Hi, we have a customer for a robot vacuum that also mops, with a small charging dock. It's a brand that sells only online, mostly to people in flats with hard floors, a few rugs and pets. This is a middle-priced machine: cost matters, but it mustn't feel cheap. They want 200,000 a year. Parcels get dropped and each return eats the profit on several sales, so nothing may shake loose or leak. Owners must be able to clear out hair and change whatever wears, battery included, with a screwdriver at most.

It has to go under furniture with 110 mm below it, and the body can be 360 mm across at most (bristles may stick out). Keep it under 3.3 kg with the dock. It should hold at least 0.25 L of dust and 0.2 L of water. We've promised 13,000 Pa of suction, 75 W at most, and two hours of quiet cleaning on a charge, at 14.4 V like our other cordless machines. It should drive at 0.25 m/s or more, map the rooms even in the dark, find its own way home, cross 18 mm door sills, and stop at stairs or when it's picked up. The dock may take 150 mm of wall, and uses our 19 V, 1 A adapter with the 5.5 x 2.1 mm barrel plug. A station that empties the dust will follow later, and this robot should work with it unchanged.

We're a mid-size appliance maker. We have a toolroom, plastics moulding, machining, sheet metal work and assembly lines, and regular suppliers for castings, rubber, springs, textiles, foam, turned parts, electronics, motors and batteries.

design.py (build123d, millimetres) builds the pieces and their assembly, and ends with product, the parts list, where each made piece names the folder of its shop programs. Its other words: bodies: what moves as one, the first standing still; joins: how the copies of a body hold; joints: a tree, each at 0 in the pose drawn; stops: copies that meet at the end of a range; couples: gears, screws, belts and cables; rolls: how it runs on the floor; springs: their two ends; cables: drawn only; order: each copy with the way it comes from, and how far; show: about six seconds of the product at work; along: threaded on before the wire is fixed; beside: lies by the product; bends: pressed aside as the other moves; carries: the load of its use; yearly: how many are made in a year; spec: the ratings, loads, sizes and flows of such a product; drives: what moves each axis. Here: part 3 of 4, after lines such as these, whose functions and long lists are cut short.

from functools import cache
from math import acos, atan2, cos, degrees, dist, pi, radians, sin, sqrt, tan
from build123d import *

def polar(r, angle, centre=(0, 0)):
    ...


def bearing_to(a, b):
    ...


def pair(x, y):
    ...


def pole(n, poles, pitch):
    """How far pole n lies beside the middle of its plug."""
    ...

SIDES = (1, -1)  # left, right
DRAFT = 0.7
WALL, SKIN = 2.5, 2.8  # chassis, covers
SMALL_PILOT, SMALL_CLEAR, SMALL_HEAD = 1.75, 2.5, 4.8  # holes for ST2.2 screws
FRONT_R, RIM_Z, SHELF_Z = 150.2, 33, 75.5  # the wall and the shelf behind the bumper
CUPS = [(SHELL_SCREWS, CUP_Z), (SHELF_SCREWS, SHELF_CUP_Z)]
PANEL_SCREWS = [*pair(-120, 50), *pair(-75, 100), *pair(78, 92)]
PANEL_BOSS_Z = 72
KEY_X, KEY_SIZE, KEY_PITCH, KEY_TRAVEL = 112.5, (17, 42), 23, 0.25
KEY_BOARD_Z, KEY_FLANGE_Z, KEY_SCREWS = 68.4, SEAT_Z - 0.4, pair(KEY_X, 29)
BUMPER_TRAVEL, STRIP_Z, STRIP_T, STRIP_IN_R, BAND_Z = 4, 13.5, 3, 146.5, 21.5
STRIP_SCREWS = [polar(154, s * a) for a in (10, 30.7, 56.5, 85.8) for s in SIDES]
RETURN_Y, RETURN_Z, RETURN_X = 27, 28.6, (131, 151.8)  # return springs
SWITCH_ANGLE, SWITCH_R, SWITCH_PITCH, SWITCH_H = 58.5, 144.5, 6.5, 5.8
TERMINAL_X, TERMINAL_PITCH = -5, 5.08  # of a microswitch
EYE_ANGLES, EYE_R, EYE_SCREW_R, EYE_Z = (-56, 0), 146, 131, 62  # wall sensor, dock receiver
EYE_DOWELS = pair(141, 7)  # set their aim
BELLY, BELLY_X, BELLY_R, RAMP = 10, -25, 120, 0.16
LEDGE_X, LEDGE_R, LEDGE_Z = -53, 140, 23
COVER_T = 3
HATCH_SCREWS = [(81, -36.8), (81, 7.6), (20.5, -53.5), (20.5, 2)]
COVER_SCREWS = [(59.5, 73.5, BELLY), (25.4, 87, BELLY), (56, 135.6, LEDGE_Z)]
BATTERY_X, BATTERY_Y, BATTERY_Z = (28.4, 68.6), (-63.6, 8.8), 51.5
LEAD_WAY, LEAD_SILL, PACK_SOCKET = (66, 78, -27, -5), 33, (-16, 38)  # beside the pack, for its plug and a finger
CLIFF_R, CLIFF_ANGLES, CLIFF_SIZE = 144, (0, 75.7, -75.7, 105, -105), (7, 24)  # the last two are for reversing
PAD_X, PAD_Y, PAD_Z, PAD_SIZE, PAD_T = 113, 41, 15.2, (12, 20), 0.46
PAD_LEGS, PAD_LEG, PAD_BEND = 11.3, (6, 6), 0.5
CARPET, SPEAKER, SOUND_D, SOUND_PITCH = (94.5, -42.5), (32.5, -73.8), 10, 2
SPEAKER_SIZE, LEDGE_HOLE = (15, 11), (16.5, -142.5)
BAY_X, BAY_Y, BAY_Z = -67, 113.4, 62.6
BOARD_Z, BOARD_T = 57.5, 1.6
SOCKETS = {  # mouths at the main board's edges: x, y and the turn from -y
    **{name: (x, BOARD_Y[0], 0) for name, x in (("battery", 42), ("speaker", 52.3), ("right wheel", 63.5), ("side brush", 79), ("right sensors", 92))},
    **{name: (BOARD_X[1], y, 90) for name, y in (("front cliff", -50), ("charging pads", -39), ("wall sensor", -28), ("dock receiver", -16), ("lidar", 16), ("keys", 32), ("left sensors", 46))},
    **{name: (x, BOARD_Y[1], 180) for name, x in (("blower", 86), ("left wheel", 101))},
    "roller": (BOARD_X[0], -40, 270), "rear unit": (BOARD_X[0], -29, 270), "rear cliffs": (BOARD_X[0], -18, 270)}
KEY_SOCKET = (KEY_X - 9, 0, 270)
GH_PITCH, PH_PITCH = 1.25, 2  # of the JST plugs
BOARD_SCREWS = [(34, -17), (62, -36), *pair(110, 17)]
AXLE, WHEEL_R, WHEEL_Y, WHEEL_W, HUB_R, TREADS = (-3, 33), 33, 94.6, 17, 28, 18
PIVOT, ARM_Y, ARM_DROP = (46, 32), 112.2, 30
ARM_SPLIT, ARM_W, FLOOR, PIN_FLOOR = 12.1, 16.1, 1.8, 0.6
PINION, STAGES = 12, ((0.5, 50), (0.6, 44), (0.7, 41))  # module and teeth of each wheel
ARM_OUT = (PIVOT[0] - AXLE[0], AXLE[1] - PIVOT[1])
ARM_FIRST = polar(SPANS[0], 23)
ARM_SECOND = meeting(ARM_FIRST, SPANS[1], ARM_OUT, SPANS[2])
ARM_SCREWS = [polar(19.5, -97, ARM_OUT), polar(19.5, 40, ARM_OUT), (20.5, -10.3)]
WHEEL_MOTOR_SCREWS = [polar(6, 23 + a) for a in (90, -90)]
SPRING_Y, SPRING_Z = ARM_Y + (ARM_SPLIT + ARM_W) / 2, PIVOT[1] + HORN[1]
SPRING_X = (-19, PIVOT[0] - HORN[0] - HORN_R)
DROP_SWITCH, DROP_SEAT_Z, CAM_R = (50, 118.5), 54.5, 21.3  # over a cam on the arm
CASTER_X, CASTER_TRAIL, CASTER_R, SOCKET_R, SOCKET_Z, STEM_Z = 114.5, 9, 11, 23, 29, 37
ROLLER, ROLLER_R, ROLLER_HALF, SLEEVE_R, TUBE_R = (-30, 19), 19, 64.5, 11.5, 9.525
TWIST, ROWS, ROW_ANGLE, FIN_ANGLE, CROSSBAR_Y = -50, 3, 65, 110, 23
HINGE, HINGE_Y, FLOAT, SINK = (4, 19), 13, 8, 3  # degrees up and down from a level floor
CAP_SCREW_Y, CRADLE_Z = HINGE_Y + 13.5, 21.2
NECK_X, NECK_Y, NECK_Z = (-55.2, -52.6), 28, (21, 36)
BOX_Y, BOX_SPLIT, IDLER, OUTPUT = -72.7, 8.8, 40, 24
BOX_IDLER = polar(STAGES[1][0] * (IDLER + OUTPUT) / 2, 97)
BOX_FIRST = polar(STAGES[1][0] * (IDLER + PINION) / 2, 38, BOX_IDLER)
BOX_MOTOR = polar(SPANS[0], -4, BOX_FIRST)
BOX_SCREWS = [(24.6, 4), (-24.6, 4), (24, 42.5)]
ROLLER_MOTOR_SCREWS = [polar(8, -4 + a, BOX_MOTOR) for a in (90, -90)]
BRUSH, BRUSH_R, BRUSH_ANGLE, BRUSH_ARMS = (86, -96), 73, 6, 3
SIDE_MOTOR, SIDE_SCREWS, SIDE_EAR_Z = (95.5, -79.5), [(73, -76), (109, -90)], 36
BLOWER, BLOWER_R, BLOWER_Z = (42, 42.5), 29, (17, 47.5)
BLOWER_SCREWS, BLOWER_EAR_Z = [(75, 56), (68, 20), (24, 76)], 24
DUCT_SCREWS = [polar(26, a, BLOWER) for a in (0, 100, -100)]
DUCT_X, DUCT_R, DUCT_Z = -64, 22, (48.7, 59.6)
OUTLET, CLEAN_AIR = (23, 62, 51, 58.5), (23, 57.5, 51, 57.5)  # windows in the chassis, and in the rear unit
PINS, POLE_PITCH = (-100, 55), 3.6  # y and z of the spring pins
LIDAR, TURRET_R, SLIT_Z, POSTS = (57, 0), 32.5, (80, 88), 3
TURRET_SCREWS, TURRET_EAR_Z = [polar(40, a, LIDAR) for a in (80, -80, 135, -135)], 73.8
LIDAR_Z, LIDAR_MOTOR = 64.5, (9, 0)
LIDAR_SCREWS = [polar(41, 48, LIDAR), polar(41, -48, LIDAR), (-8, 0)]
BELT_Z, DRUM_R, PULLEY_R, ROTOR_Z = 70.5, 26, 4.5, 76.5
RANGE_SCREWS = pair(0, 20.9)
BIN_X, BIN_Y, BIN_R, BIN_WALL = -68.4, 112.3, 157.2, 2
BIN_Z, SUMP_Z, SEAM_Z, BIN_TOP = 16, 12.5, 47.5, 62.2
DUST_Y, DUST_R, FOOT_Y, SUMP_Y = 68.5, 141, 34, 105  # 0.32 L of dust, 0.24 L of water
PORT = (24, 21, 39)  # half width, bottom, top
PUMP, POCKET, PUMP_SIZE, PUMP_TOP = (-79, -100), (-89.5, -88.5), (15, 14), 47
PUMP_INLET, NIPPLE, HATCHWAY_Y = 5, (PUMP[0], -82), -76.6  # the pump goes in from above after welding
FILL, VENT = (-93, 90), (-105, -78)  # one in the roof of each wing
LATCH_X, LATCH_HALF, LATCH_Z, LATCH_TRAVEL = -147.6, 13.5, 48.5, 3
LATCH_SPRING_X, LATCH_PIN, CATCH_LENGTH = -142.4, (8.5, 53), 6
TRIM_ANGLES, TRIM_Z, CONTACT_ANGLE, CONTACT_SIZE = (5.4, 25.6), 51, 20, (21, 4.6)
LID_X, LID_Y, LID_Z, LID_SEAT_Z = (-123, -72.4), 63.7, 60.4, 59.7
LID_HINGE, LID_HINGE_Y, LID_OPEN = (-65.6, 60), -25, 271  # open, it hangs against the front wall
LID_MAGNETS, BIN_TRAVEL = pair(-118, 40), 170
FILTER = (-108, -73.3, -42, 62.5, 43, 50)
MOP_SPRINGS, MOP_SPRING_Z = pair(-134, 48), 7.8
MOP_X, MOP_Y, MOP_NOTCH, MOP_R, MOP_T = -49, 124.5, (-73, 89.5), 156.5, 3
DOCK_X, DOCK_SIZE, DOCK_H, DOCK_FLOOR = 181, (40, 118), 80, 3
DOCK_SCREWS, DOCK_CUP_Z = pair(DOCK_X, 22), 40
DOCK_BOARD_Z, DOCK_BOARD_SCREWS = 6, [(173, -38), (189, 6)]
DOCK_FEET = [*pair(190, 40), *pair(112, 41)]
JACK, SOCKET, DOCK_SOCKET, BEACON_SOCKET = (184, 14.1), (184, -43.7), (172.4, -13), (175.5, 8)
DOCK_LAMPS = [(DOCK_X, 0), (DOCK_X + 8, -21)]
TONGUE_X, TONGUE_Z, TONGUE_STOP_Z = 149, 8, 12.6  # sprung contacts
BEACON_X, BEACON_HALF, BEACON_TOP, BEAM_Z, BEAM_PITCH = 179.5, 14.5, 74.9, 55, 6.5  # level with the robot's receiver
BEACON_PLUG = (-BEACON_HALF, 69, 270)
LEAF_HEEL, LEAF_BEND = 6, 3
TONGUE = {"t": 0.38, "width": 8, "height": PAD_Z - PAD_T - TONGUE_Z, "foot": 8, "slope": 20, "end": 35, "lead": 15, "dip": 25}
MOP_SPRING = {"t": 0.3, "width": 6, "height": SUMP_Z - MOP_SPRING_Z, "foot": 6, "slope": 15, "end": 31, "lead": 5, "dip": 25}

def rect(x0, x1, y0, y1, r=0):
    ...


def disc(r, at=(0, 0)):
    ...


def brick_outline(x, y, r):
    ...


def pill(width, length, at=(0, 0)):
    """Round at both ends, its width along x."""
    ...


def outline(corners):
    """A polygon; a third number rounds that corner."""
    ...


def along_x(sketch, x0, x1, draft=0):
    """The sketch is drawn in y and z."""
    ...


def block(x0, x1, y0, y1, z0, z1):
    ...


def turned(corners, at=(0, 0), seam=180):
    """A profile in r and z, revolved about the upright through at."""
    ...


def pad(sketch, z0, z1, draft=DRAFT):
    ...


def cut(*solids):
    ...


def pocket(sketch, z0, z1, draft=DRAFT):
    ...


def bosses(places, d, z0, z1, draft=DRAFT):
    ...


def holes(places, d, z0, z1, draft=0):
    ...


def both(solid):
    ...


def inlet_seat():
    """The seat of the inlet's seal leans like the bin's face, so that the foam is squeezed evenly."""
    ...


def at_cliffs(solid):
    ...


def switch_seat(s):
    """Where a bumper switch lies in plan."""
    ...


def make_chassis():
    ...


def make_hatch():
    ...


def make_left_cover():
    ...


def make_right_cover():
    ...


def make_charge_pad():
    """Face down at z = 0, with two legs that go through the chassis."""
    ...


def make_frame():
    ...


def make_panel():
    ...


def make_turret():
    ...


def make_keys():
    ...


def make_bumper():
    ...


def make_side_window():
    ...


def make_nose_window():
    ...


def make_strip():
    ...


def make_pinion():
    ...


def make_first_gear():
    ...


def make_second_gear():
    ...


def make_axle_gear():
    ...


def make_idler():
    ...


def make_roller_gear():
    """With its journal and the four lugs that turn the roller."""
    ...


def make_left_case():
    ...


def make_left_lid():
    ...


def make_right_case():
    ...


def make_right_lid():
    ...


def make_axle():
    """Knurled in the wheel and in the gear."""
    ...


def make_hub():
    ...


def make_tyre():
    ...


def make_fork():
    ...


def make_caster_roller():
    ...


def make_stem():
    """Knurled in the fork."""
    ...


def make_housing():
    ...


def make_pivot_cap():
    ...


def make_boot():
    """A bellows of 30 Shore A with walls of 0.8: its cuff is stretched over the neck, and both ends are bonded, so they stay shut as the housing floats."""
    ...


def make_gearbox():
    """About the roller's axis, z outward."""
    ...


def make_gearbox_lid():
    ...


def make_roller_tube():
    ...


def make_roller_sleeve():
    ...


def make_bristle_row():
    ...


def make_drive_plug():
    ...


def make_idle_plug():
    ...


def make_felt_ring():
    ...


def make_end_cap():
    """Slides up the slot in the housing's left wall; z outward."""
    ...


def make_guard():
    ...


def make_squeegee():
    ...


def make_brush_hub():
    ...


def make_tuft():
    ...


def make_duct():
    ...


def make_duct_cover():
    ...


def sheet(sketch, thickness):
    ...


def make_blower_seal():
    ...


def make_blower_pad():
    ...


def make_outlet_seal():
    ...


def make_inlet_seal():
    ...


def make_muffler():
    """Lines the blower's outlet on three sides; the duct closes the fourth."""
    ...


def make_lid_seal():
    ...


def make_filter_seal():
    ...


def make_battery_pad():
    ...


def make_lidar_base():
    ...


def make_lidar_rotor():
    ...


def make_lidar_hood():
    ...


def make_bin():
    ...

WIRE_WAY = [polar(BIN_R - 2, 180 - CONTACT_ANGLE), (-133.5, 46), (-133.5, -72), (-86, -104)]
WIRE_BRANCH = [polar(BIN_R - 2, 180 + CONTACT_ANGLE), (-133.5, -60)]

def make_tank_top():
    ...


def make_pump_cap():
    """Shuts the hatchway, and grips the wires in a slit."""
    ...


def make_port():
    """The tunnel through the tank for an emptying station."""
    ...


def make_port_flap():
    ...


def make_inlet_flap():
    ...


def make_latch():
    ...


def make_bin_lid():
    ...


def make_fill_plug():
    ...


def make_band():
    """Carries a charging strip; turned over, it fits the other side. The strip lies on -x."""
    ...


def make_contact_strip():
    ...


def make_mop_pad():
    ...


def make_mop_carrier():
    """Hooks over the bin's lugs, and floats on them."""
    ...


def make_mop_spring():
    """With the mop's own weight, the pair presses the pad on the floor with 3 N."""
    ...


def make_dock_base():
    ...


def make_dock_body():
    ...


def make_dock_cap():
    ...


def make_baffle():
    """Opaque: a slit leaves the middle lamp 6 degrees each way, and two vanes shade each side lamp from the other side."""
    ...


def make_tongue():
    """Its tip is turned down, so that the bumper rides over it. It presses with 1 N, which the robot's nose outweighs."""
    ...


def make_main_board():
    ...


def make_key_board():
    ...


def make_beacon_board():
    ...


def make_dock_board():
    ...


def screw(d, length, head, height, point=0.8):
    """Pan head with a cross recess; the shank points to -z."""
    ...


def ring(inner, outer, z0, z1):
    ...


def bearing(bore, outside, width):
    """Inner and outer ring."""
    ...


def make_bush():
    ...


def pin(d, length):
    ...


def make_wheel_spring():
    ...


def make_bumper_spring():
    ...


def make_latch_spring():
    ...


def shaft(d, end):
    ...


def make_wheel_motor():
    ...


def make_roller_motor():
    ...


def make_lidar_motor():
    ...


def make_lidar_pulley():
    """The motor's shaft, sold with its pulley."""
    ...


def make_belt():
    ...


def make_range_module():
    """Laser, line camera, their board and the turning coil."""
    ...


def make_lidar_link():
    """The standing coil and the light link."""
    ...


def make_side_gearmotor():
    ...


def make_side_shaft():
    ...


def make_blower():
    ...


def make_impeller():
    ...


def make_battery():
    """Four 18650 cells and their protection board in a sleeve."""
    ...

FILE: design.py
def make_switch(button):
    """Microswitch on its side, about its holes; the button looks along +x and stands out as far as its lever lets it."""
    with BuildPart() as case:
        pad(rect(-1.5, 5, -6.4, 6.4, 0.4), 0, SWITCH_H, 0)
        holes(pair(0, SWITCH_PITCH / 2), 2, 0, SWITCH_H)
        add([block(TERMINAL_X, -1.5, y - 0.25, y + 0.25, 2.3, 3.5) for y in (-TERMINAL_PITCH, 0, TERMINAL_PITCH)])
        add(block(5, button, 0.7, 2.3, 2.1, 3.7))
    return case.part


def lever(reach, end):
    with BuildPart() as leaf:
        pad(outline([(5, 6), (5, 5.7), (5.5, 5.7), (reach - 0.3, -end), (reach, -end), (5.8, 6)]), 1, 4.8, 0)
    return leaf.part


def make_bumper_lever():
    """It lies on the bumper; the switch changes over at a reach of 7.1, under a blow on the nose as on the flank."""
    return lever(8.6, 12)


def make_drop_lever():
    """As the arm's cam holds it; the switch changes over at a reach of 6.8."""
    return lever(6.3, 8)


def make_cliff_sensor():
    with BuildPart() as sensor:
        pad(pill(CLIFF_SIZE[0] - 0.1, CLIFF_SIZE[1] - 0.1), LEDGE_Z + 1.5, RIM_Z - 0.2, 0)
        pad(pill(5.2, 20.8), LEDGE_Z + 1.5, LEDGE_Z - 0.6, 0)
        add(both(along_x(outline([(10, LEDGE_Z - 0.05), (10.9, LEDGE_Z - 0.05), (10.4, LEDGE_Z - 0.6), (10, LEDGE_Z - 0.6)]), -1, 1)))  # barbs
        pocket(rect(-3, 3, -0.4, 0.4), LEDGE_Z - 0.6, LEDGE_Z, 0)  # between lamp and detector
        pad(rect(-3, 1.5, -4, 4), RIM_Z - 0.2, 39, 0)  # socket
    return sensor.part


def make_eye():
    """Infrared sensor in a black case with one ear; it looks along +x."""
    with BuildPart() as sensor:
        pad(rect(EYE_R - 11, EYE_R, -10, 10, 1), EYE_Z, EYE_Z - 14, 0)
        pad(pill(12, 7, (EYE_SCREW_R + 2.5, 0)), EYE_Z, EYE_Z - 2, 0)
        add([along_x(disc(2.5, (y, EYE_Z - 7)), EYE_R, EYE_R + 1.5, 20) for y in (-5, 5)])
        holes([(EYE_SCREW_R, 0)], SMALL_CLEAR, EYE_Z - 3, EYE_Z)
        holes(EYE_DOWELS, 2.1, EYE_Z - 3.5, EYE_Z)
    return sensor.part


def brick(x, y, z, r=0.5):
    return sheet(brick_outline(x, y, r), z)


TACT_SWITCH_W = 6  # body, both ways
TACT_SWITCH_H = 4.3  # height of the button's top over the board
TACT_SWITCH_HB = 3.5  # height of the body over the board
TACT_SWITCH_BUTTON = 3.5  # button diameter
TACT_SWITCH_RIM = 4.3  # height of the button's round part; below H if a square head for a cap stands on it
TACT_SWITCH_SQ = 0.0  # side of the square head, 0 if none
TACT_SWITCH_PX = 8  # terminals apart along x, middle of hole or pad
TACT_SWITCH_PY = 4.5  # terminals apart along y

TACT_SWITCH_LEG = 0.7  # terminal width
TACT_SWITCH_PIN = 0  # terminal length below the board's top, 0 for surface mount
TACT_SWITCH_SPAN = 9  # width over the terminals


def make_tact_switch_body():
    side, pin = TACT_SWITCH_W / 2, TACT_SWITCH_PX / 2
    leg = [(side - 0.3, 1), (side - 0.3, 1.3), (side + 0.7, 1.3), (side + 0.7, 0.3), (TACT_SWITCH_SPAN / 2, 0.3), (TACT_SWITCH_SPAN / 2, 0), (side + 0.4, 0), (side + 0.4, 1)]
    if TACT_SWITCH_PIN:  # kinked, so that it holds in the board until it is soldered
        leg = [(side - 0.3, 1), (side - 0.3, 1.3), (pin + 0.15, 1.3), (pin + 0.15, 0), (TACT_SWITCH_SPAN / 2, -1), (pin + 0.15, -2), (pin + 0.1, -TACT_SWITCH_PIN),
               (pin - 0.1, -TACT_SWITCH_PIN), (pin - 0.15, -2), (TACT_SWITCH_SPAN / 2 - 0.3, -1), (pin - 0.15, 0), (pin - 0.15, 1)]
    with BuildPart() as body:
        with Locations((0, 0, (TACT_SWITCH_HB - 0.4) / 2)):
            Box(TACT_SWITCH_W, TACT_SWITCH_W, TACT_SWITCH_HB - 0.4)
        with Locations((0, 0, TACT_SWITCH_HB - 0.2)):
            Box(TACT_SWITCH_W - 0.3, TACT_SWITCH_W - 0.3, 0.4)  # the steel cover
        with Locations(*[(s * 0.38 * TACT_SWITCH_W, t * 0.38 * TACT_SWITCH_W, TACT_SWITCH_HB + 0.1) for s in (-1, 1) for t in (-1, 1)]):
            Cylinder(0.07 * TACT_SWITCH_W, 0.2)  # the pegs that rivet it on
        with Locations((0, 0, TACT_SWITCH_HB)):
            Cylinder(TACT_SWITCH_BUTTON / 2 + 0.1, 2.6, mode=Mode.SUBTRACT)
        for y in (-TACT_SWITCH_PY / 2, TACT_SWITCH_PY / 2):
            with BuildSketch(Plane.XZ.offset(y)):
                with BuildLine():
                    Polyline(*leg, close=True)
                make_face()
                mirror(about=Plane.YZ)
            extrude(amount=TACT_SWITCH_LEG / 2, both=True)
    return body.part


def make_tact_switch_button():
    with BuildPart() as button:
        with Locations((0, 0, TACT_SWITCH_HB - 0.8)):
            Cylinder(TACT_SWITCH_BUTTON / 2, TACT_SWITCH_RIM - TACT_SWITCH_HB + 0.8, align=(Align.CENTER, Align.CENTER, Align.MIN))
        chamfer(button.faces().sort_by(Axis.Z)[-1].edges(), 0.15)
        if TACT_SWITCH_SQ:
            with Locations((0, 0, (TACT_SWITCH_RIM + TACT_SWITCH_H) / 2)):
                Box(TACT_SWITCH_SQ, TACT_SWITCH_SQ, TACT_SWITCH_H - TACT_SWITCH_RIM)  # a cap presses onto it
    return button.part


def make_spring_pins():
    with BuildPart() as plug:
        add(brick(15.9, 4.9, 5))
        bosses([(pole(n, 4, POLE_PITCH), 0) for n in range(1, 5)], 1.6, 0, -1.15, 0)
    return plug.part


def make_pump():
    with BuildPart() as pump:
        pad(brick_outline(*PUMP_SIZE, 3), BIN_Z + BIN_WALL, 38, 0)
        pad(rect(-6, 6, -6, 7, 2), 38, PUMP_TOP, 0)
        bosses([(0, 0)], 2.5, BIN_Z + BIN_WALL, BIN_Z - 2.5, 0)
        bosses([(0, PUMP_INLET)], 2.5, PUMP_TOP, PUMP_TOP + 5, 0)
    return pump.part


def make_hose():
    """From the tank's nipple to the pump's inlet."""
    (x, y), inlet, knee = NIPPLE, PUMP[1] + PUMP_INLET, PUMP_TOP + 5
    with BuildPart() as hose:
        with BuildLine():
            Line((x, inlet, PUMP_TOP + 0.2), (x, inlet, knee))
            ThreePointArc((x, inlet, knee), (x, (inlet + y) / 2, knee + (y - inlet) / 2), (x, y, knee))
            Line((x, y, knee), (x, y, SEAM_Z + 2))
        with BuildSketch(Plane((x, inlet, PUMP_TOP + 0.2))):
            Circle(2.02)
            Circle(1.22, mode=Mode.SUBTRACT)
        sweep()
    return hose.part


def make_dip_hose():
    return ring(2.44, 4.04, SUMP_Z + BIN_WALL + 6.2, SEAM_Z - 0.2)


def make_drip_hose():
    """From the pump's outlet, through the floor, to the trough of the mop."""
    return ring(2.44, 4.04, MOP_T + 5.5, BIN_Z + BIN_WALL - 0.2)


def make_strainer():
    with BuildPart() as strainer:
        add(turned([(0, 0), (4, 0), (4, 4), (2.2, 5.8), (1.25, 5.8), (1.25, 10), (0, 10)]))
    return strainer.part


def make_filter():
    x0, x1, y0, y1, low, high = FILTER
    with BuildPart() as element:
        pad(rect(x0 + 1.45, x1 - 1.45, y0 + 1.45, y1 - 1.45, 1.65), low, high)  # its foam rim is squeezed in the box
        pad(rect(x0 + 2.2, x0 + 3.4, (y0 + y1) / 2 - 9, (y0 + y1) / 2 + 9, 0.4), low, low - 9, 0)  # pull tab
        pleat = lambda y, z, way: along_x(outline([(y - 1.6, z), (y + 1.6, z), (y, z + way * 5.5)]), x0 + 4, x1 - 4)
        cut(*[pleat(y0 + 6 + 4 * k, low, 1) for k in range(24)], *[pleat(y0 + 8 + 4 * k, high, -1) for k in range(23)])
    return element.part


DC_SOCKET_PIN = 2.0  # centre pin
DC_SOCKET_MOUTH = 6.4  # opening for the plug
DC_SOCKET_WIDE = 9  # body width
DC_SOCKET_HIGH = 11  # height of the front block
DC_SOCKET_BLOCK = 3.5  # length of the front block
DC_SOCKET_LEN = 14.5  # body length
DC_SOCKET_FRONT = 13.7  # from the origin to the front face
DC_SOCKET_AXIS = 6.5  # the plug's axis above the board
DC_SOCKET_DEEP = 9.5  # depth that the plug enters
DC_SOCKET_SLEEVE = 6  # from the origin forward to the sleeve's terminal
DC_SOCKET_SIDE = [4.7, 3]  # the switch's terminal: sideways, forward
DC_SOCKET_TAB = [2.4, 0.4, 3.5]  # terminals: width, thickness, length below the board


def make_dc_socket_body():
    back = DC_SOCKET_LEN - DC_SOCKET_FRONT
    with BuildPart() as body:
        with Locations((0, DC_SOCKET_BLOCK / 2 - DC_SOCKET_FRONT, DC_SOCKET_HIGH / 2)):
            Box(DC_SOCKET_WIDE, DC_SOCKET_BLOCK, DC_SOCKET_HIGH)
        with Locations((0, back, DC_SOCKET_AXIS / 2)):
            Box(DC_SOCKET_WIDE, DC_SOCKET_LEN - 1, DC_SOCKET_AXIS, align=(Align.CENTER, Align.MAX, Align.CENTER))
        with Locations(Location((0, back, DC_SOCKET_AXIS), (90, 0, 0))):
            Cylinder(0.9 * (DC_SOCKET_HIGH - DC_SOCKET_AXIS), DC_SOCKET_LEN - 1, align=(Align.CENTER, Align.CENTER, Align.MIN))  # round back
        with Locations(Location((0, -DC_SOCKET_FRONT, DC_SOCKET_AXIS), (90, 0, 0))):
            Cylinder(DC_SOCKET_MOUTH / 2, DC_SOCKET_DEEP, align=(Align.CENTER, Align.CENTER, Align.MAX), mode=Mode.SUBTRACT)
        side, ahead = DC_SOCKET_SIDE
        with Locations((side, -ahead, 0)):
            Box(2 * DC_SOCKET_TAB[1], DC_SOCKET_TAB[0], 2 * DC_SOCKET_TAB[2], mode=Mode.SUBTRACT)  # room for the switch's terminal
    return body.part


def make_dc_socket_metal():
    wide, thick, long = DC_SOCKET_TAB
    side, ahead = DC_SOCKET_SIDE
    with BuildPart() as metal:
        with Locations(Location((0, DC_SOCKET_DEEP - DC_SOCKET_FRONT, DC_SOCKET_AXIS), (90, 0, 0))):
            Cylinder(DC_SOCKET_PIN / 2, DC_SOCKET_DEEP - 1, align=(Align.CENTER, Align.CENTER, Align.MIN))
            fillet(metal.edges().group_by(Axis.Y)[0], 0.3 * DC_SOCKET_PIN)
        with Locations((0, 0, -long / 2), (0, -DC_SOCKET_SLEEVE, -long / 2)):
            Box(wide, thick, long)
        with Locations((side, -ahead, 0)):
            Box(thick, wide, 2 * long)
    return metal.part


def make_foot():
    with BuildPart() as foot:
        bosses([(0, 0)], 8, 0, -0.8, 20)
    return foot.part


# Places
def arm(s, at=(0, 0), z=0, turn=0):
    """A place in a wheel arm, given as for the left one."""
    return Plane((PIVOT[0], s * ARM_Y, PIVOT[1]), x_dir=(-s, 0, 0), z_dir=(0, s, 0)).location * Pos(s * at[0], at[1], z) * Rot(0, 0, turn)


def gearbox(at=(0, 0), z=0, turn=0):
    return Plane((ROLLER[0], BOX_Y, ROLLER[1]), x_dir=(1, 0, 0), z_dir=(0, -1, 0)).location * Pos(*at, z) * Rot(0, 0, turn)


def facing(origin, way):
    """z along the way, x level."""
    return Plane(origin, x_dir=Vector(0, 0, 1).cross(Vector(way)), z_dir=way).location


def phases(centres, teeth):
    """How far each gear is turned, from the output back to the motor, so that the teeth mesh."""
    turns = [0]
    for a, b, (za, zb) in zip(centres, centres[1:], teeth):
        line = bearing_to(a, b)
        turns.append(line + 180 + (line - turns[-1]) * za / zb + 180 / zb)
    return turns


ARM_GEARS = [ARM_OUT, ARM_SECOND, ARM_FIRST, (0, 0)]
ARM_TEETH = [(z, PINION) for m, z in STAGES[::-1]]
ARM_TURNS = {s: phases([(s * u, v) for u, v in ARM_GEARS], ARM_TEETH) for s in SIDES}
BOX_GEARS = [(0, 0), BOX_IDLER, BOX_FIRST, BOX_MOTOR]
BOX_TEETH = [(OUTPUT, IDLER), (IDLER, PINION), (STAGES[0][1], PINION)]
BOX_TURNS = phases(BOX_GEARS, BOX_TEETH)
UP = Rot(180, 0, 0)

if __name__ == "__main__":
    small, large = screw(2.2, 6.5, 4.2, 1.83), screw(2.9, 9.5, 5.5, 2.41)
    m2 = screw(2, 4, 4, 1.6, 0.12)
    pinion, first, second, axle_gear = make_pinion(), make_first_gear(), make_second_gear(), make_axle_gear()
    axle, hub, tyre, wheel_motor, wheel_spring = make_axle(), make_hub(), make_tyre(), make_wheel_motor(), make_wheel_spring()
    motor_shaft, long_pin, short_pin, bush, magnet = shaft(2.3, 5.8), pin(2, 16), pin(2, 10), make_bush(), pin(6, 3)
    axle_rings, drive_rings, roller_rings, lidar_rings = bearing(5, 11, 5), bearing(10, 15, 4), bearing(6, 13, 5), bearing(20, 32, 7)
    bumper_switch, drop_switch = make_switch(6), make_switch(5.55)
    bumper_lever, drop_lever, bumper_spring = make_bumper_lever(), make_drop_lever(), make_bumper_spring()
    row, felt, tuft, pivot_cap, eye, foot = make_bristle_row(), make_felt_ring(), make_tuft(), make_pivot_cap(), make_eye(), make_foot()
    charge_pad, band, contact, tongue, outlet_seal = make_charge_pad(), make_band(), make_contact_strip(), make_tongue(), make_outlet_seal()
    key_switch, key_button, mop_spring = make_tact_switch_body(), make_tact_switch_button(), make_mop_spring()
    roller = gearbox(z=BOX_Y)
    idle_end = facing((ROLLER[0], ROLLER_HALF + 4.6, ROLLER[1]), (0, 1, 0))
    bumper_switches = [switch_seat(s) * Pos(0, 0, LEDGE_Z + WALL + SWITCH_H * (s < 0)) * Rot(90 - 90 * s, 0, 0) for s in SIDES]
    drop_switches = [Plane((DROP_SWITCH[0], s * DROP_SWITCH[1] + 2.9, DROP_SEAT_Z + 5), x_dir=(0, 0, -1), z_dir=(0, -1, 0)).location for s in SIDES]
    bands = [Rot(0, 0, -s * CONTACT_ANGLE) * Pos(0, 0, (TRIM_Z + BIN_TOP) / 2) * Rot(90 - 90 * s, 0, 0) for s in SIDES]
    brush, lidar = Pos(*BRUSH) * Rot(0, 0, BRUSH_ANGLE), Pos(*LIDAR)
    outlet = (sum(OUTLET[:2]) / 2, sum(OUTLET[2:]) / 2)
    battery = Pos(sum(BATTERY_X) / 2, sum(BATTERY_Y) / 2)
    assembly = Compound(children=[
        make_chassis(),  # Chassis-1
        make_frame(),  # Upper frame-1
        make_panel(),  # Top panel-1
        make_turret(),  # Turret cap-1
        make_hatch(),  # Battery hatch-1
        make_left_cover(),  # Left wheel cover-1
        make_right_cover(),  # Right wheel cover-1
        *[Pos(*at, z) * UP * large for places, z in CUPS for at in places],  # Shell screw
        *[Pos(*at, PANEL_BOSS_Z - 1.8) * UP * small for at in PANEL_SCREWS],  # Panel screw
        *[Pos(*at, TURRET_EAR_Z + 2) * small for at in TURRET_SCREWS],  # Turret screw
        *[Pos(*at, BELLY + 1.8) * UP * small for at in HATCH_SCREWS],  # Hatch screw
        *[Pos(x, s * y, z + 1.8) * UP * small for s in SIDES for x, y, z in COVER_SCREWS],  # Cover screw
        Pos(KEY_X, 0) * make_keys(),  # Key cap-1
        Pos(0, 0, KEY_BOARD_Z) * make_key_board(),  # Key board-1
        *[Pos(*at, KEY_BOARD_Z + BOARD_T) * key_switch for at in pair(KEY_X, KEY_PITCH / 2)],  # Key switch
        *[Pos(*at, KEY_BOARD_Z + BOARD_T) * key_button for at in pair(KEY_X, KEY_PITCH / 2)],  # Key button
        *[Pos(*at, KEY_BOARD_Z) * UP * small for at in KEY_SCREWS],  # Key screw
        make_bumper(),  # Bumper-1
        make_strip(),  # Bumper strip-1
        make_side_window(),  # Side window-1
        make_nose_window(),  # Nose window-1
        *[Pos(*at, STRIP_Z + 1.7) * UP * small for at in STRIP_SCREWS],  # Strip screw
        *[facing((RETURN_X[0] + 0.2, s * RETURN_Y, RETURN_Z), (1, 0, 0)) * bumper_spring for s in SIDES],  # Bumper spring
        *[place * bumper_switch for place in bumper_switches],  # Bumper switch
        *[place * bumper_lever for place in bumper_switches],  # Bumper lever
        *[place * drop_switch for place in drop_switches],  # Drop switch
        *[place * drop_lever for place in drop_switches],  # Drop lever
        *at_cliffs(make_cliff_sensor()),  # Cliff sensor
        Rot(0, 0, EYE_ANGLES[0]) * eye,  # Wall sensor-1
        Rot(0, 0, EYE_ANGLES[1]) * eye,  # Dock receiver-1
        *[Pos(*polar(EYE_SCREW_R, a), EYE_Z - 2) * UP * small for a in EYE_ANGLES],  # Sensor screw
        Pos(*CARPET, BELLY + 2.5) * pin(10, 9),  # Carpet sensor-1
        Pos(*SPEAKER, BELLY + COVER_T + WALL) * brick(*SPEAKER_SIZE, 3.5, 1.5),  # Speaker-1
        *[Pos(*at, PAD_Z - PAD_T) * charge_pad for at in pair(PAD_X, PAD_Y)],  # Charging pad
        facing((BAY_X - 0.4, *PINS), (1, 0, 0)) * make_spring_pins(),  # Spring pins-1
        battery * Pos(0, 0, BELLY + COVER_T) * make_battery(),  # Battery-1
        battery * Pos(0, 0, BATTERY_Z - 1.75) * make_battery_pad(),  # Battery pad-1
        Pos(0, 0, BOARD_Z) * make_main_board(),  # Main board-1
        *[Pos(*at, BOARD_Z + BOARD_T) * small for at in BOARD_SCREWS],  # Board screw
        arm(1) * make_left_case(),  # Left arm case-1
        arm(1) * make_left_lid(),  # Left arm lid-1
        arm(-1) * make_right_case(),  # Right arm case-1
        arm(-1) * make_right_lid(),  # Right arm lid-1
        *[arm(s, turn=s * bearing_to((0, 0), ARM_FIRST)) * wheel_motor for s in SIDES],  # Wheel motor
        *[arm(s, z=-3.8) * motor_shaft for s in SIDES],  # Wheel motor shaft
        *[arm(s, at, FLOOR) * m2 for s in SIDES for at in WHEEL_MOTOR_SCREWS],  # Wheel motor screw
        *[arm(s, turn=ARM_TURNS[s][3]) * pinion for s in SIDES],  # Pinion
        *[arm(s, ARM_FIRST, turn=ARM_TURNS[s][2]) * first for s in SIDES],  # First gear
        *[arm(s, ARM_SECOND, turn=ARM_TURNS[s][1]) * second for s in SIDES],  # Second gear
        *[arm(s, ARM_OUT) * axle_gear for s in SIDES],  # Axle gear
        *[arm(s, at, PIN_FLOOR) * long_pin for s in SIDES for at in (ARM_FIRST, ARM_SECOND)],  # Gear pin
        *[arm(s, ARM_OUT) * axle for s in SIDES],  # Axle
        *[arm(s, ARM_OUT, -4.7) * axle_rings[0] for s in SIDES],  # Axle bearing inner
        *[arm(s, ARM_OUT, -4.7) * axle_rings[1] for s in SIDES],  # Axle bearing outer
        *[arm(s, ARM_OUT, ARM_W - FLOOR + 0.1) * bush for s in SIDES],  # Axle bush
        *[arm(s, at, ARM_W - 1.9) * small for s in SIDES for at in ARM_SCREWS],  # Arm screw
        *[arm(s, ARM_OUT, WHEEL_Y - ARM_Y) * hub for s in SIDES],  # Wheel hub
        *[arm(s, ARM_OUT, WHEEL_Y - ARM_Y) * tyre for s in SIDES],  # Tyre
        *[facing((SPRING_X[0], s * SPRING_Y, SPRING_Z), (1, 0, 0)) * wheel_spring for s in SIDES],  # Wheel spring
        Pos(CASTER_X, 0) * make_fork(),  # Caster fork-1
        facing((CASTER_X - CASTER_TRAIL, 0, CASTER_R), (0, 1, 0)) * make_caster_roller(),  # Caster roller-1
        facing((CASTER_X - CASTER_TRAIL, -15, CASTER_R), (0, 1, 0)) * pin(3, 30),  # Caster pin-1
        Pos(CASTER_X, 0, STEM_Z + 0.1) * make_stem(),  # Caster stem-1
        make_housing(),  # Roller housing-1
        *[Pos(HINGE[0], s * CAP_SCREW_Y, CRADLE_Z) * Rot(0, 0, 90 - 90 * s) * pivot_cap for s in SIDES],  # Pivot cap
        *[Pos(*at, CRADLE_Z + 2) * small for at in pair(HINGE[0], CAP_SCREW_Y)],  # Pivot screw
        make_boot(),  # Suction boot-1
        gearbox() * make_gearbox(),  # Roller gearbox-1
        gearbox() * make_gearbox_lid(),  # Gearbox lid-1
        gearbox(BOX_MOTOR, turn=bearing_to(BOX_FIRST, BOX_MOTOR)) * make_roller_motor(),  # Roller motor-1
        gearbox(BOX_MOTOR, -3.8) * motor_shaft,  # Roller motor shaft-1
        *[gearbox(at, FLOOR) * screw(2.5, 5, 5, 2.1, 0.12) for at in ROLLER_MOTOR_SCREWS],  # Roller motor screw
        gearbox(BOX_MOTOR, turn=BOX_TURNS[3]) * pinion,  # Pinion-3
        gearbox(BOX_FIRST, turn=BOX_TURNS[2]) * first,  # First gear-3
        gearbox(BOX_IDLER, turn=BOX_TURNS[1]) * make_idler(),  # Idler gear-1
        gearbox() * make_roller_gear(),  # Roller gear-1
        *[gearbox(at, PIN_FLOOR) * short_pin for at in (BOX_FIRST, BOX_IDLER)],  # Gearbox pin
        *[gearbox(at, BOX_SPLIT + FLOOR) * screw(2.2, 16, 4.2, 1.83) for at in BOX_SCREWS[:2]],  # Gearbox screw
        gearbox(BOX_SCREWS[2], BOX_SPLIT + FLOOR) * small,  # Gearbox lid screw-1
        gearbox(z=FLOOR - 4) * drive_rings[0],  # Drive bearing inner-1
        gearbox(z=FLOOR - 4) * drive_rings[1],  # Drive bearing outer-1
        idle_end * roller_rings[0],  # Roller bearing inner-1
        idle_end * roller_rings[1],  # Roller bearing outer-1
        roller * make_roller_tube(),  # Roller tube-1
        roller * make_roller_sleeve(),  # Roller sleeve-1
        *[roller * Rot(0, 0, ROW_ANGLE + 360 / ROWS * k) * row for k in range(ROWS)],  # Bristle row
        roller * Pos(0, 0, ROLLER_HALF) * make_drive_plug(),  # Drive plug-1
        roller * UP * Pos(0, 0, ROLLER_HALF) * make_idle_plug(),  # Idle plug-1
        *[roller * Rot(turn, 0, 0) * Pos(0, 0, ROLLER_HALF + 1.5) * felt for turn in (0, 180)],  # Felt ring
        facing((ROLLER[0], ROLLER_HALF + 3.8, ROLLER[1]), (0, 1, 0)) * make_end_cap(),  # End cap-1
        make_guard(),  # Roller guard-1
        make_squeegee(),  # Squeegee-1
        make_side_gearmotor(),  # Side gearmotor-1
        brush * make_side_shaft(),  # Side gearmotor shaft-1
        *[Pos(*at, SIDE_EAR_Z + 2) * small for at in SIDE_SCREWS],  # Gearmotor screw
        brush * make_brush_hub(),  # Brush hub-1
        *[brush * Rot(0, 0, 360 / BRUSH_ARMS * k) * tuft for k in range(BRUSH_ARMS)],  # Bristle tuft
        make_blower(),  # Blower-1
        Pos(*BLOWER) * make_impeller(),  # Blower impeller-1
        *[Pos(*at, BLOWER_EAR_Z + 2) * small for at in BLOWER_SCREWS],  # Blower screw
        Pos(*BLOWER, BELLY + WALL - 0.2) * make_blower_pad(),  # Blower pad-1
        Pos(*BLOWER, BLOWER_Z[1] - 0.25) * make_blower_seal(),  # Blower seal-1
        facing((BLOWER[0] - 30, BLOWER[1] + 17.2, BLOWER_Z[0] + 22.3), (-1, 0, 0)) * make_muffler(),  # Muffler-1
        make_duct(),  # Duct-1
        make_duct_cover(),  # Duct cover-1
        *[Pos(*at, DUCT_Z[0] + 1.8) * screw(2, 8, 4, 1.6, 0.12) for at in DUCT_SCREWS],  # Duct screw
        *[facing((x, *outlet), (1, 0, 0)) * outlet_seal for x in (DUCT_X - 1.1, BIN_X - 0.65)],  # Outlet seal
        inlet_seat() * make_inlet_seal(),  # Inlet seal-1
        lidar * make_lidar_base(),  # Lidar base-1
        lidar * Pos(0, 0, LIDAR_Z + 3) * lidar_rings[0],  # Lidar bearing inner-1
        lidar * Pos(0, 0, LIDAR_Z + 3) * lidar_rings[1],  # Lidar bearing outer-1
        lidar * make_lidar_rotor(),  # Lidar rotor-1
        lidar * make_lidar_hood(),  # Lidar hood-1
        lidar * make_range_module(),  # Range module-1
        *[lidar * Pos(*at, ROTOR_Z + 1.2) * small for at in RANGE_SCREWS],  # Range screw
        lidar * make_lidar_link(),  # Range module link-1
        Pos(*LIDAR_MOTOR, LIDAR_Z) * make_lidar_motor(),  # Lidar motor-1
        Pos(*LIDAR_MOTOR, LIDAR_Z) * make_lidar_pulley(),  # Lidar pulley-1
        Pos(0, 0, BELT_Z) * make_belt(),  # Lidar belt-1
        *[Pos(*at, LIDAR_Z + 2) * m2 for at in pair(LIDAR_MOTOR[0], 8.5)],  # Lidar motor screw
        *[Pos(*at, LIDAR_Z) * UP * small for at in LIDAR_SCREWS],  # Lidar screw
        make_bin(),  # Bin-1
        make_tank_top(),  # Tank top-1
        make_port(),  # Emptying port-1
        facing((3.7 - DUST_R, 0, sum(PORT[1:]) / 2), (-1, 0, 0)) * make_port_flap(),  # Port flap-1
        facing((BIN_X - 1.83, 0, sum(NECK_Z) / 2), (-1, 0, tan(radians(DRAFT)))) * make_inlet_flap(),  # Inlet flap-1
        make_bin_lid(),  # Bin lid-1
        make_filter(),  # HEPA filter-1
        Pos(0, 0, LID_SEAT_Z) * make_lid_seal(),  # Lid seal-1
        facing((LID_X[1] + 0.08, sum(CLEAN_AIR[:2]) / 2, sum(CLEAN_AIR[2:]) / 2), (-1, 0, 0)) * make_filter_seal(),  # Filter seal-1
        *[Pos(*at, LID_Z - 3) * magnet for at in LID_MAGNETS],  # Lid magnet
        *[Pos(*at, LID_Z - 6.1) * magnet for at in LID_MAGNETS],  # Tank magnet
        facing((LID_HINGE[0], LID_HINGE_Y - 18, LID_HINGE[1]), (0, 1, 0)) * pin(2, 36),  # Lid pin-1
        make_latch(),  # Latch-1
        Pos(LATCH_SPRING_X, 0, LATCH_Z - LATCH_TRAVEL) * make_latch_spring(),  # Latch spring-1
        *[facing((LATCH_SPRING_X + 0.2, s * LATCH_PIN[0], LATCH_PIN[1]), (1, 0, 0)) * pin(2, 6) for s in SIDES],  # Latch pin
        Pos(*FILL, BIN_TOP) * make_fill_plug(),  # Fill plug-1
        *[place * band for place in bands],  # Contact band
        *[place * facing((0.55 - BIN_R, 0, 0), (-1, 0, 0)) * contact for place in bands],  # Contact strip
        facing((BIN_X - 0.15, *PINS), (-1, 0, 0)) * brick(15.9, 4.9, 2, 0.2),  # Contact plate-1
        Pos(*PUMP) * make_pump(),  # Water pump-1
        make_hose(),  # Hose-1
        Pos(*PUMP) * make_drip_hose(),  # Drip hose-1
        Pos(*NIPPLE) * make_dip_hose(),  # Dip hose-1
        Pos(*NIPPLE, SUMP_Z + BIN_WALL + 0.2) * make_strainer(),  # Strainer-1
        make_pump_cap(),  # Pump cap-1
        make_mop_carrier(),  # Mop carrier-1
        make_mop_pad(),  # Mop pad-1
        *[Pos(*at, MOP_SPRING_Z) * Rot(0, 0, 180) * mop_spring for at in MOP_SPRINGS],  # Mop spring
        *[Pos(*at, MOP_SPRING_Z + MOP_SPRING["t"]) * screw(2.2, 4.5, 4.2, 1.83) for at in MOP_SPRINGS],  # Mop screw
        make_dock_base(),  # Dock base-1
        make_dock_body(),  # Dock body-1
        make_dock_cap(),  # Dock cap-1
        *[Pos(*at, DOCK_H - 71) * pin(2, 70) for at in DOCK_LAMPS],  # Light guide
        Pos(0, 0, DOCK_BOARD_Z) * make_dock_board(),  # Dock board-1
        Pos(*SOCKET, DOCK_BOARD_Z + BOARD_T) * make_dc_socket_body(),  # Dock socket-1
        Pos(*SOCKET, DOCK_BOARD_Z + BOARD_T) * make_dc_socket_metal(),  # Dock socket metal-1
        *[Pos(*at, TONGUE_Z) * tongue for at in pair(TONGUE_X, PAD_Y)],  # Dock contact
        *[Pos(*at, TONGUE_Z + TONGUE["t"]) * small for at in pair(TONGUE_X, PAD_Y)],  # Contact screw
        *[Pos(*at, DOCK_BOARD_Z + BOARD_T) * small for at in DOCK_BOARD_SCREWS],  # Dock board screw
        make_baffle(),  # Beacon baffle-1
        facing((BEACON_X, 0, 0), (-1, 0, 0)) * make_beacon_board(),  # Beacon board-1
        *[Pos(*at, DOCK_CUP_Z) * UP * screw(2.9, 13, 5.5, 2.41) for at in DOCK_SCREWS],  # Dock screw
        *[Pos(*at, 0.8) * foot for at in DOCK_FEET],  # Dock foot
    ])


def made(name, material, finish, **more):
    return {name: {"folder": name.lower().replace(" ", "_"), "material": material, "finish": finish, **more}}


def unit(sold_as, material, finish, grams, **more):
    return {"bought": sold_as, "material": material, "finish": finish, "grams": grams, **more}


def tapped(places, d, pitch, z, depth):
    return [{"male": False, "d": d, "pitch": pitch, "from": [*at, z], "to": [*at, z - depth]} for at in places]


def one(*names, n=1):
    return [f"{name}-{n}" for name in names]


def some(name, last, first=1):
    return [f"{name}-{k}" for k in range(first, last + 1)]


def put(copies, way=None, travel=30, **more):
    copies = [copies] if isinstance(copies, str) else copies
    return {"put": copies, **({"from": list(way), "travel": travel} if way else {}), **more}


def group(name, *steps):
    return {"group": name, "steps": list(steps)}


def hinge(name, on, at, axis, span=None, **more):
    return {"name": name, "type": "hinge", "on": on, "moves": name, "at": list(at), "axis": list(axis), **({"range": span} if span else {}), **more}


def slide(name, on, at, axis, span, **more):
    return {"name": name, "type": "slide", "on": on, "moves": name, "at": list(at), "axis": list(axis), "range": span, **more}


def train(joints, copies, teeth):
    """Couples from the output back to the motor."""
    return [{"follows": joints[k + 1], "drive": joints[k], "ratio": -za / zb, "between": [copies[k + 1], copies[k]]} for k, (za, zb) in enumerate(teeth)]


AHEAD, BEHIND, LEFT, RIGHT, ABOVE, BELOW = (1, 0, 0), (-1, 0, 0), (0, 1, 0), (0, -1, 0), (0, 0, 1), (0, 0, -1)
ARMS = [(1, 1, "left", "Left"), (-1, 2, "right", "Right")]
WHITE, BLACK, SMOKE, NATURAL = "#f4f4f4 plastic", "#1b1b1c plastic", "#3d3e41 plastic", "#e9e6da plastic"
WHEEL_MOTOR = "brushed DC motor 24.4 x 30.8, 12 V 6 W, 6000 rpm, with knurled 2.3 mm shaft, two M2 holes 12 apart and Hall encoder"
ROLLER_MOTOR = "brushed DC motor 385, 12 V 12 W, 9500 rpm, with short knurled shaft"

SIDE_DRIVE = "brushed DC gear motor 12 V 2 W, 40:1, 180 rpm, with square snap-on shaft"
SUCTION = "brushless suction motor 14.4 V 42 W, 56000 rpm, 13 kPa, with blower wheel, spiral case and driver"
SPIN_MOTOR = "brushed DC motor 24.4 x 12.3, 6 V, 5000 rpm, with two M2 holes 17 apart and belt pulley"
RANGER = "laser triangulation range module 5 V 1.5 W, class 1, with angle sensor, power coils and light link"
MICROSWITCH = "subminiature microswitch with lever, 13 x 6, 1 A"
BARREL = "DC barrel socket 5.5 x 2.1, for boards, 24 V 2.5 A"
KEY_SWITCH = "tactile switch 6 x 6 x 4.3, surface mount, 1.6 N"


def arm_steps(s, n, side, Side):
    out, inward = (0, s, 0), (0, -s, 0)
    return [group(f"{side} axle", put(f"Axle-{n}"), put(f"Axle gear-{n}", out)),
            group(f"{side} lid", put(f"{Side} arm lid-1"), put(f"Axle bush-{n}", inward, 10)),
            group(f"{side} wheel", put(f"Wheel hub-{n}"), put(f"Tyre-{n}", out)),
            group(f"{side} arm", put(f"{Side} arm case-1"), put(one("Wheel motor", "Wheel motor shaft", n=n), inward, 40), put(some("Wheel motor screw", 2 * n, 2 * n - 1), out),
                  put(f"Pinion-{n}", out), put(some("Gear pin", 2 * n, 2 * n - 1), out), put(one("Axle bearing inner", "Axle bearing outer", n=n), out),
                  put(f"First gear-{n}", out), put(f"Second gear-{n}", out), put(f"@{side} axle", out, 40), put(f"@{side} lid", out),
                  put(some("Arm screw", 3 * n, 3 * n - 2), out), put(f"@{side} wheel", inward, 40))]


def arm_joints(s, n, side, Side):
    at = lambda centre: arm(s, centre).position
    return [hinge(f"{side} arm", "body", at((0, 0)), RIGHT, [0, ARM_DROP], lifted=True),
            *[hinge(f"{side} {name}", f"{side} arm", at(centre), LEFT) for name, centre in zip(("wheel", "second gear", "first gear", "rotor"), ARM_GEARS)]]


def arm_bodies(s, n, side, Side):
    return {f"{side} arm": [f"{Side} arm case-1", f"{Side} arm lid-1", *one("Wheel motor", "Axle bearing outer", "Axle bush", n=n), *some("Wheel motor screw", 2 * n, 2 * n - 1),
                            *some("Gear pin", 2 * n, 2 * n - 1), *some("Arm screw", 3 * n, 3 * n - 2)],
            f"{side} wheel": one("Wheel hub", "Tyre", "Axle", "Axle gear", "Axle bearing inner", n=n),
            f"{side} second gear": [f"Second gear-{n}"], f"{side} first gear": [f"First gear-{n}"], f"{side} rotor": one("Wheel motor shaft", "Pinion", n=n)}


def arm_joins(s, n, side, Side):
    case = f"{Side} arm case-1"
    return [[f"Axle bearing outer-{n}", case, "press"], [f"Axle bush-{n}", f"{Side} arm lid-1", "press"],
            *[[copy, f"Axle-{n}", "press"] for copy in one("Wheel hub", "Axle gear", "Axle bearing inner", n=n)],
            [f"Tyre-{n}", f"Wheel hub-{n}", "overmould"], [f"Pinion-{n}", f"Wheel motor shaft-{n}", "press"]]


def fast(copies, to, how):
    return [[copy, to, how] for copy in copies]


def lead(d, colour, *corners, on="body", end_on=None):
    """A cable along straight runs, with a bend of 3.3 diameters at each corner."""
    points = [Vector(corner) for corner in corners]
    ways = [(b - a).normalized() for a, b in zip(points, points[1:])]
    through = [(points[0], ways[0])]
    for corner, before, after in zip(points[1:], ways, ways[1:]):
        reach = 3.3 * d * tan(radians(before.get_angle(after) / 2))
        through += [(corner - before * reach, before), (corner + after * reach, after)]
    through.append((points[-1], ways[-1]))
    bodies = [on] * (len(through) - 2) + [end_on or on] * 2
    return {"d": d, "finish": f"{colour} plastic", "through": [[body, [round(v, 2) for v in at], [round(v, 3) for v in way]] for body, (at, way) in zip(bodies, through)]}


def plugged(name, run, aside=0):
    """The first two corners of a lead: its socket on the main board."""
    x, y, turn = SOCKETS[name]
    mouth, z = polar(aside, turn, (x, y)), BOARD_Z + BOARD_T + 2.4
    return (*mouth, z), (*polar(run, turn - 90, mouth), z)


def at_r(r, angle, z):
    return (*polar(r, angle), z)


def to_switch(s, k):
    """To a bumper switch: its closing contact in the middle, then its common at the lever's hinge."""
    angle, terminal = s * (SWITCH_ANGLE - 2.1 * (1 - k)), (switch_seat(s) * Pos(TERMINAL_X, s * k * TERMINAL_PITCH)).position
    return at_r(128, angle, 40 + 2 * k), at_r(131, angle, 28.4), (terminal.X, terminal.Y, 28.4)


def looped(name, aside, z, crossed=False):
    """A service loop that hangs in front of the board and comes back over it at z: the top can be lifted by 100 mm to reach the plug.
    Crossed, the cores change sides at its foot, so that each meets its own pole in a socket that faces the other way."""
    start, (x, y, _) = plugged(name, 6, aside)
    back, foot = (y - 2 * aside, 38 + aside) if crossed else (y, 36)
    return start, (x, y, start[2]), (x, y, foot), (x + 8, back, foot), (x + 8, back, z)


def to_drop_switch(s, k):
    x, y = DROP_SWITCH[0], s * DROP_SWITCH[1] - 1.15 * k
    return (x + 11 - 1.4 * s * k, y, DROP_SEAT_Z + 9.5), (x + 5.4 - 5.2 * k, y, DROP_SEAT_Z + 9.5)


SWITCH_CORES = ((0, "yellow"), (1, "black"))
CABLES = [  # grey and thick black ones are sheathed, with several cores; those on the tank are bonded in its grooves
    *[lead(d, colour, *plugged("battery", 27.5, k * 3.96), (x, -85.5, 47), (x, -69.3 - 1.7 * k, 47), (87 + 1.8 * k, -69.3 - 1.7 * k, 47),  # with 60 mm of slack, so that the pack is plugged in outside its bay
           (87 + 1.8 * k, y, PACK_SOCKET[1]), (sum(BATTERY_X) / 2 + 22, y, PACK_SOCKET[1]))
      for d, colour, k in ((2, "red", 1), (1, "white", 0), (2, "black", -1)) for x, y in [(SOCKETS["battery"][0] + k * 3.96, PACK_SOCKET[0] + k * 3.96)]],
    lead(2.4, "black", *plugged("right wheel", 16, -1), (56, -75, 48), (51.5, -78.6, 38.5), end_on="right arm"),
    lead(2.4, "black", *plugged("left wheel", 18, 1), (64, 74, 56), (51.5, 78.6, 38.5), end_on="left arm"),
    *[lead(1.1, colour, *plugged("right wheel", 8, 3 + 1.6 * k), *to_drop_switch(-1, k)) for k, colour in SWITCH_CORES],
    *[lead(1.1, colour, *plugged("left wheel", 8, pole(5 + k, 6, PH_PITCH)), *to_drop_switch(1, k)) for k, colour in SWITCH_CORES],
    lead(1.6, "red", *plugged("roller", 7, -1), (19, -22, 50), (4.6, -22, 46), (4.6, -31.9, 46), end_on="roller housing"),
    lead(1.6, "black", *plugged("roller", 9, 1), (17, -19, 52), (-13.8, -19, 47.2), (-13.8, -31.9, 47.2), end_on="roller housing"),
    lead(1.3, "red", *plugged("side brush", 21.5, -1), (87.2, -79.5, 58.5)),
    lead(1.3, "black", *plugged("side brush", 15, 1), (96, -73, 61.5), (103.4, -79, 58.5)),
    lead(2.4, "black", *plugged("blower", 10), (86, 66, 40), (67.2, 57, 40)),
    *[lead(1, colour, *looped("lidar", o, 65.2), (96, y, 65.2), (90, y, 63.1), (LIDAR[0] + 4, o + 1.25, 63.1), (LIDAR[0] + 4, o + 1.25, LIDAR_Z + 4))
      for colour, o in (("red", -2.5), ("black", -1.25), ("white", 0)) for y in [SOCKETS["lidar"][1] + o]],
    *[lead(1, colour, *looped("lidar", o, 65.2), (96, y, 65.2), (90, y, 63.1), (x, y, 63.1), (x, y, 51), (x, 1.3, 51))
      for colour, o, x in (("red", 1.25, 17.1), ("black", 2.5, 0.9)) for y in [SOCKETS["lidar"][1] + o]],
    lead(2.4, "black", *plugged("rear unit", 77), (-51, PINS[0], PINS[1]), (BAY_X + 4.7, *PINS)),
    *[lead(0.9, colour, *looped("keys", o, 66.4, crossed=True), (97, -o, 66.4), (97, -o, KEY_BOARD_Z + 4), (KEY_SOCKET[0], -o, KEY_BOARD_Z + 4))
      for n, colour in enumerate(("green", "black", "red", "white", "yellow"), 1) for o in [pole(n, 5, GH_PITCH)]],
    lead(1.4, "grey", *plugged("wall sensor", 17), (137, -44, 36), (122, -74, 40), (104, -102, 44), at_r(120, EYE_ANGLES[0] + 8, 52), at_r(120, EYE_ANGLES[0], 52), at_r(EYE_R - 11, EYE_ANGLES[0], 52)),
    lead(1.4, "grey", *plugged("dock receiver", 17), (141, -16, 35), (127, -16, 35), (127, 10, 35), (127, 10, 52), (127, 0, 52), (EYE_R - 11, 0, 52)),
    *[lead(1, colour, *plugged("speaker", 16, s * 0.63), (50 + s, -74.5, 30), (36 + 2 * s, SPEAKER[1], 19.1)) for s, colour in ((1, "red"), (-1, "black"))],
    lead(1.5, "red", *plugged("charging pads", 6, -1), (130, -40, 36), (PAD_X, PAD_LEGS - PAD_Y, 36), (PAD_X, PAD_LEGS - PAD_Y, PAD_Z + 5.6)),
    lead(1.5, "black", *plugged("charging pads", 6, 1), (130, -38, 46), (119, -26, 46), (119, 20, 44), (PAD_X, PAD_Y - PAD_LEGS, 42), (PAD_X, PAD_Y - PAD_LEGS, PAD_Z + 5.6)),
    lead(1.4, "grey", *plugged("right sensors", 6, -2.5), (69, -70, 65), (62, -126, 61), (50, -136, 61), at_r(143, CLIFF_ANGLES[2], 54), at_r(143, CLIFF_ANGLES[2], 39)),
    lead(1.4, "grey", *plugged("right sensors", 6, pole(4, 5, GH_PITCH)), (94, -64, 46), (*CARPET, 40), (*CARPET, 21.5)),
    *[lead(1.1, colour, *plugged("right sensors", 7.5 - 1.5 * k, pole((5, 2)[k], 5, GH_PITCH)), (79 - k, -71 + k, 53 + k), (73 - 2 * k, -92, 48), *to_switch(-1, k)) for k, colour in SWITCH_CORES],
    lead(1.4, "grey", *plugged("front cliff", 9), (133, -50, 50), (135, -20, 45), (143, -7, 45), (143, 0, 45), (143, 0, 39)),
    *[lead(1.4, "grey", *plugged("rear cliffs", 40, -s * GH_PITCH), (-46, SOCKETS["rear cliffs"][1] + s * GH_PITCH, z), (-46, s * 122, z), at_r(143, a, 54), at_r(143, a, 39))
      for s, a, z in ((1, CLIFF_ANGLES[3], 65), (-1, CLIFF_ANGLES[4], 54))],  # the left one over the duct, the right one under the rear unit's lead
    lead(1.4, "grey", *plugged("left sensors", 9, pole(3, 4, GH_PITCH)), (112, 84, 62), (62, 126, 61), (50, 136, 61), at_r(143, CLIFF_ANGLES[1], 54), at_r(143, CLIFF_ANGLES[1], 39)),
    *[lead(1.1, colour, *plugged("left sensors", 5, pole((4, 2)[k], 4, GH_PITCH)), (127 - k, 58, 51 - 3 * k), (113 - 2 * k, 81 - 2 * k, 46 + 2 * k), *to_switch(1, k)) for k, colour in SWITCH_CORES],
    *[lead(1, colour, (BIN_X - 2.2, y, PINS[1]), (PUMP[0] + 4, y, PINS[1]), (PUMP[0] + 4, y, PUMP_TOP), on="bin") for n, colour in ((1, "red"), (2, "black")) for y in [PINS[0] - pole(n, 4, POLE_PITCH)]],
    *[lead(0.8, colour, (*start, 56.6), (*start, BIN_TOP - 0.5), *[(x + off, y + off, BIN_TOP - 0.5) for x, y in way[1:]], (way[-1][0] + off, way[-1][1] + off, PINS[1]), (BIN_X - 2.2, PINS[0] - pole(n, 4, POLE_PITCH), PINS[1]), on="bin")
      for n, colour, start, way, off in ((3, "red", WIRE_WAY[0], WIRE_WAY, 0.3), (4, "black", WIRE_BRANCH[0], [*WIRE_BRANCH, *WIRE_WAY[2:]], -0.3))],
    *[lead(1.3, colour, (x, DOCK_SOCKET[1], DOCK_BOARD_Z + 7.6), (x, DOCK_SOCKET[1], 24 + s * 2), (167.2, s * (PAD_Y - 5), 24 + s * 2), (167.2, s * (PAD_Y - 5), 4.4), (160, s * (PAD_Y - 5), 4.4),
           (TONGUE_X + LEAF_HEEL, s * (PAD_Y - 2.5), TONGUE_Z)) for s, colour, x in ((-1, "red", DOCK_SOCKET[0]), (1, "black", DOCK_SOCKET[0] + 2))],
    *[lead(1.6, "grey", (*BEACON_SOCKET, DOCK_BOARD_Z + 5.8), (*BEACON_SOCKET, 32), (171, 18, 34), (171, 33, 36), (x, 33, BEACON_PLUG[1]), (x, BEACON_HALF, BEACON_PLUG[1])) for x in [BEACON_X - BOARD_T - 2.4]],
]

product = {
    "name": "Robot vacuum and mop with lidar and charging dock",
    "yearly": 200000,
    "pieces": {
        **made("Chassis", "ABS", BLACK), **made("Upper frame", "ABS", WHITE), **made("Top panel", "ABS", WHITE), **made("Turret cap", "PC-ABS", WHITE),
        **made("Battery hatch", "ABS", BLACK), **made("Left wheel cover", "ABS", BLACK), **made("Right wheel cover", "ABS", BLACK), **made("Key cap", "PC", WHITE),
        **made("Bumper", "ABS", WHITE), **made("Bumper strip", "ABS", WHITE), **made("Side window", "PC", "#0c0c0e plastic"), **made("Nose window", "PC", "#0c0c0e plastic"),
        **made("Bumper spring", "spring steel", "steel"), **made("Wheel spring", "spring steel", "steel"), **made("Latch spring", "stainless steel 304", "stainless steel"),
        **made("Charging pad", "brass C260", "nickel"), **made("Battery pad", "foam", "black foam"),
        **made("Main board", "FR4", "green"), **made("Key board", "FR4", "green"), **made("Dock board", "FR4", "green"), **made("Beacon board", "FR4", "green"),
        **made("Left arm case", "PC-ABS", BLACK), **made("Left arm lid", "PC-ABS", BLACK), **made("Right arm case", "PC-ABS", BLACK), **made("Right arm lid", "PC-ABS", BLACK),
        **made("Pinion", "PA6", NATURAL), **made("First gear", "acetal (POM)", NATURAL), **made("Second gear", "PA6", NATURAL), **made("Axle gear", "acetal (POM)", NATURAL),
        **made("Idler gear", "PA6", NATURAL), **made("Roller gear", "acetal (POM)", NATURAL),
        **made("Axle", "cold-heading steel C10C", "zinc steel"), **made("Wheel hub", "ABS", BLACK), **made("Tyre", "TPE", "#38383a rubber"),
        **made("Caster fork", "acetal (POM)", BLACK), **made("Caster roller", "PA6", "#2c2c2e plastic"), **made("Caster stem", "cold-heading steel C10C", "zinc steel"),
        **made("Roller housing", "ABS", BLACK), **made("Pivot cap", "acetal (POM)", NATURAL), **made("Suction boot", "rubber EPDM", "black rubber"),
        **made("Roller gearbox", "PC-ABS", BLACK), **made("Gearbox lid", "PC-ABS", BLACK),
        **made("Roller tube", "ABS", "#d4622c plastic"), **made("Roller sleeve", "rubber EPDM", "#d4622c rubber"), **made("Drive plug", "ABS", BLACK), **made("Idle plug", "ABS", BLACK),
        **made("Felt ring", "felt", "grey felt"), **made("End cap", "acetal (POM)", BLACK), **made("Roller guard", "ABS", "#252527 plastic"), **made("Squeegee", "rubber EPDM", "#303032 rubber"),
        **made("Brush hub", "PA6", BLACK), **made("Duct", "ABS", BLACK), **made("Duct cover", "ABS", BLACK),
        **made("Blower pad", "foam", "black foam"), **made("Blower seal", "foam", "black foam"), **made("Muffler", "foam", "grey foam"),
        **{name: piece for seal in ("Outlet", "Inlet", "Lid", "Filter") for name, piece in made(f"{seal} seal", "foam", "black foam").items()},
        **made("Lidar base", "PC-ABS", BLACK), **made("Lidar rotor", "PC-ABS", BLACK), **made("Lidar hood", "PC-ABS", "#0c0c0e plastic"),
        **made("Bin", "PC", SMOKE), **made("Tank top", "PC", SMOKE), **made("Emptying port", "PC", SMOKE), **made("Bin lid", "PC", SMOKE),
        **made("Port flap", "rubber EPDM", "#262628 rubber"), **made("Inlet flap", "rubber EPDM", "black rubber"), **made("Fill plug", "silicone", "#3f7fc0 rubber"), **made("Pump cap", "silicone", "#303032 rubber"),
        **made("Latch", "acetal (POM)", "#333335 plastic"), **made("Contact band", "PC", BLACK), **made("Contact strip", "brass C260", "nickel"),
        **made("Mop carrier", "ABS", "#4a4a4c plastic"), **made("Mop pad", "fabric", "#9b9b9b fabric"), **made("Mop spring", "stainless spring steel 301", "stainless steel", flexible=True),
        **made("Dock base", "ABS", "#2a2a2c plastic"), **made("Dock body", "PC", "#101012 plastic"), **made("Dock cap", "PC", "#2a2a2c plastic"),  # the body, like the two windows, lets infrared through
        **made("Beacon baffle", "ABS", BLACK), **made("Dock contact", "phosphor bronze", "nickel", flexible=True),
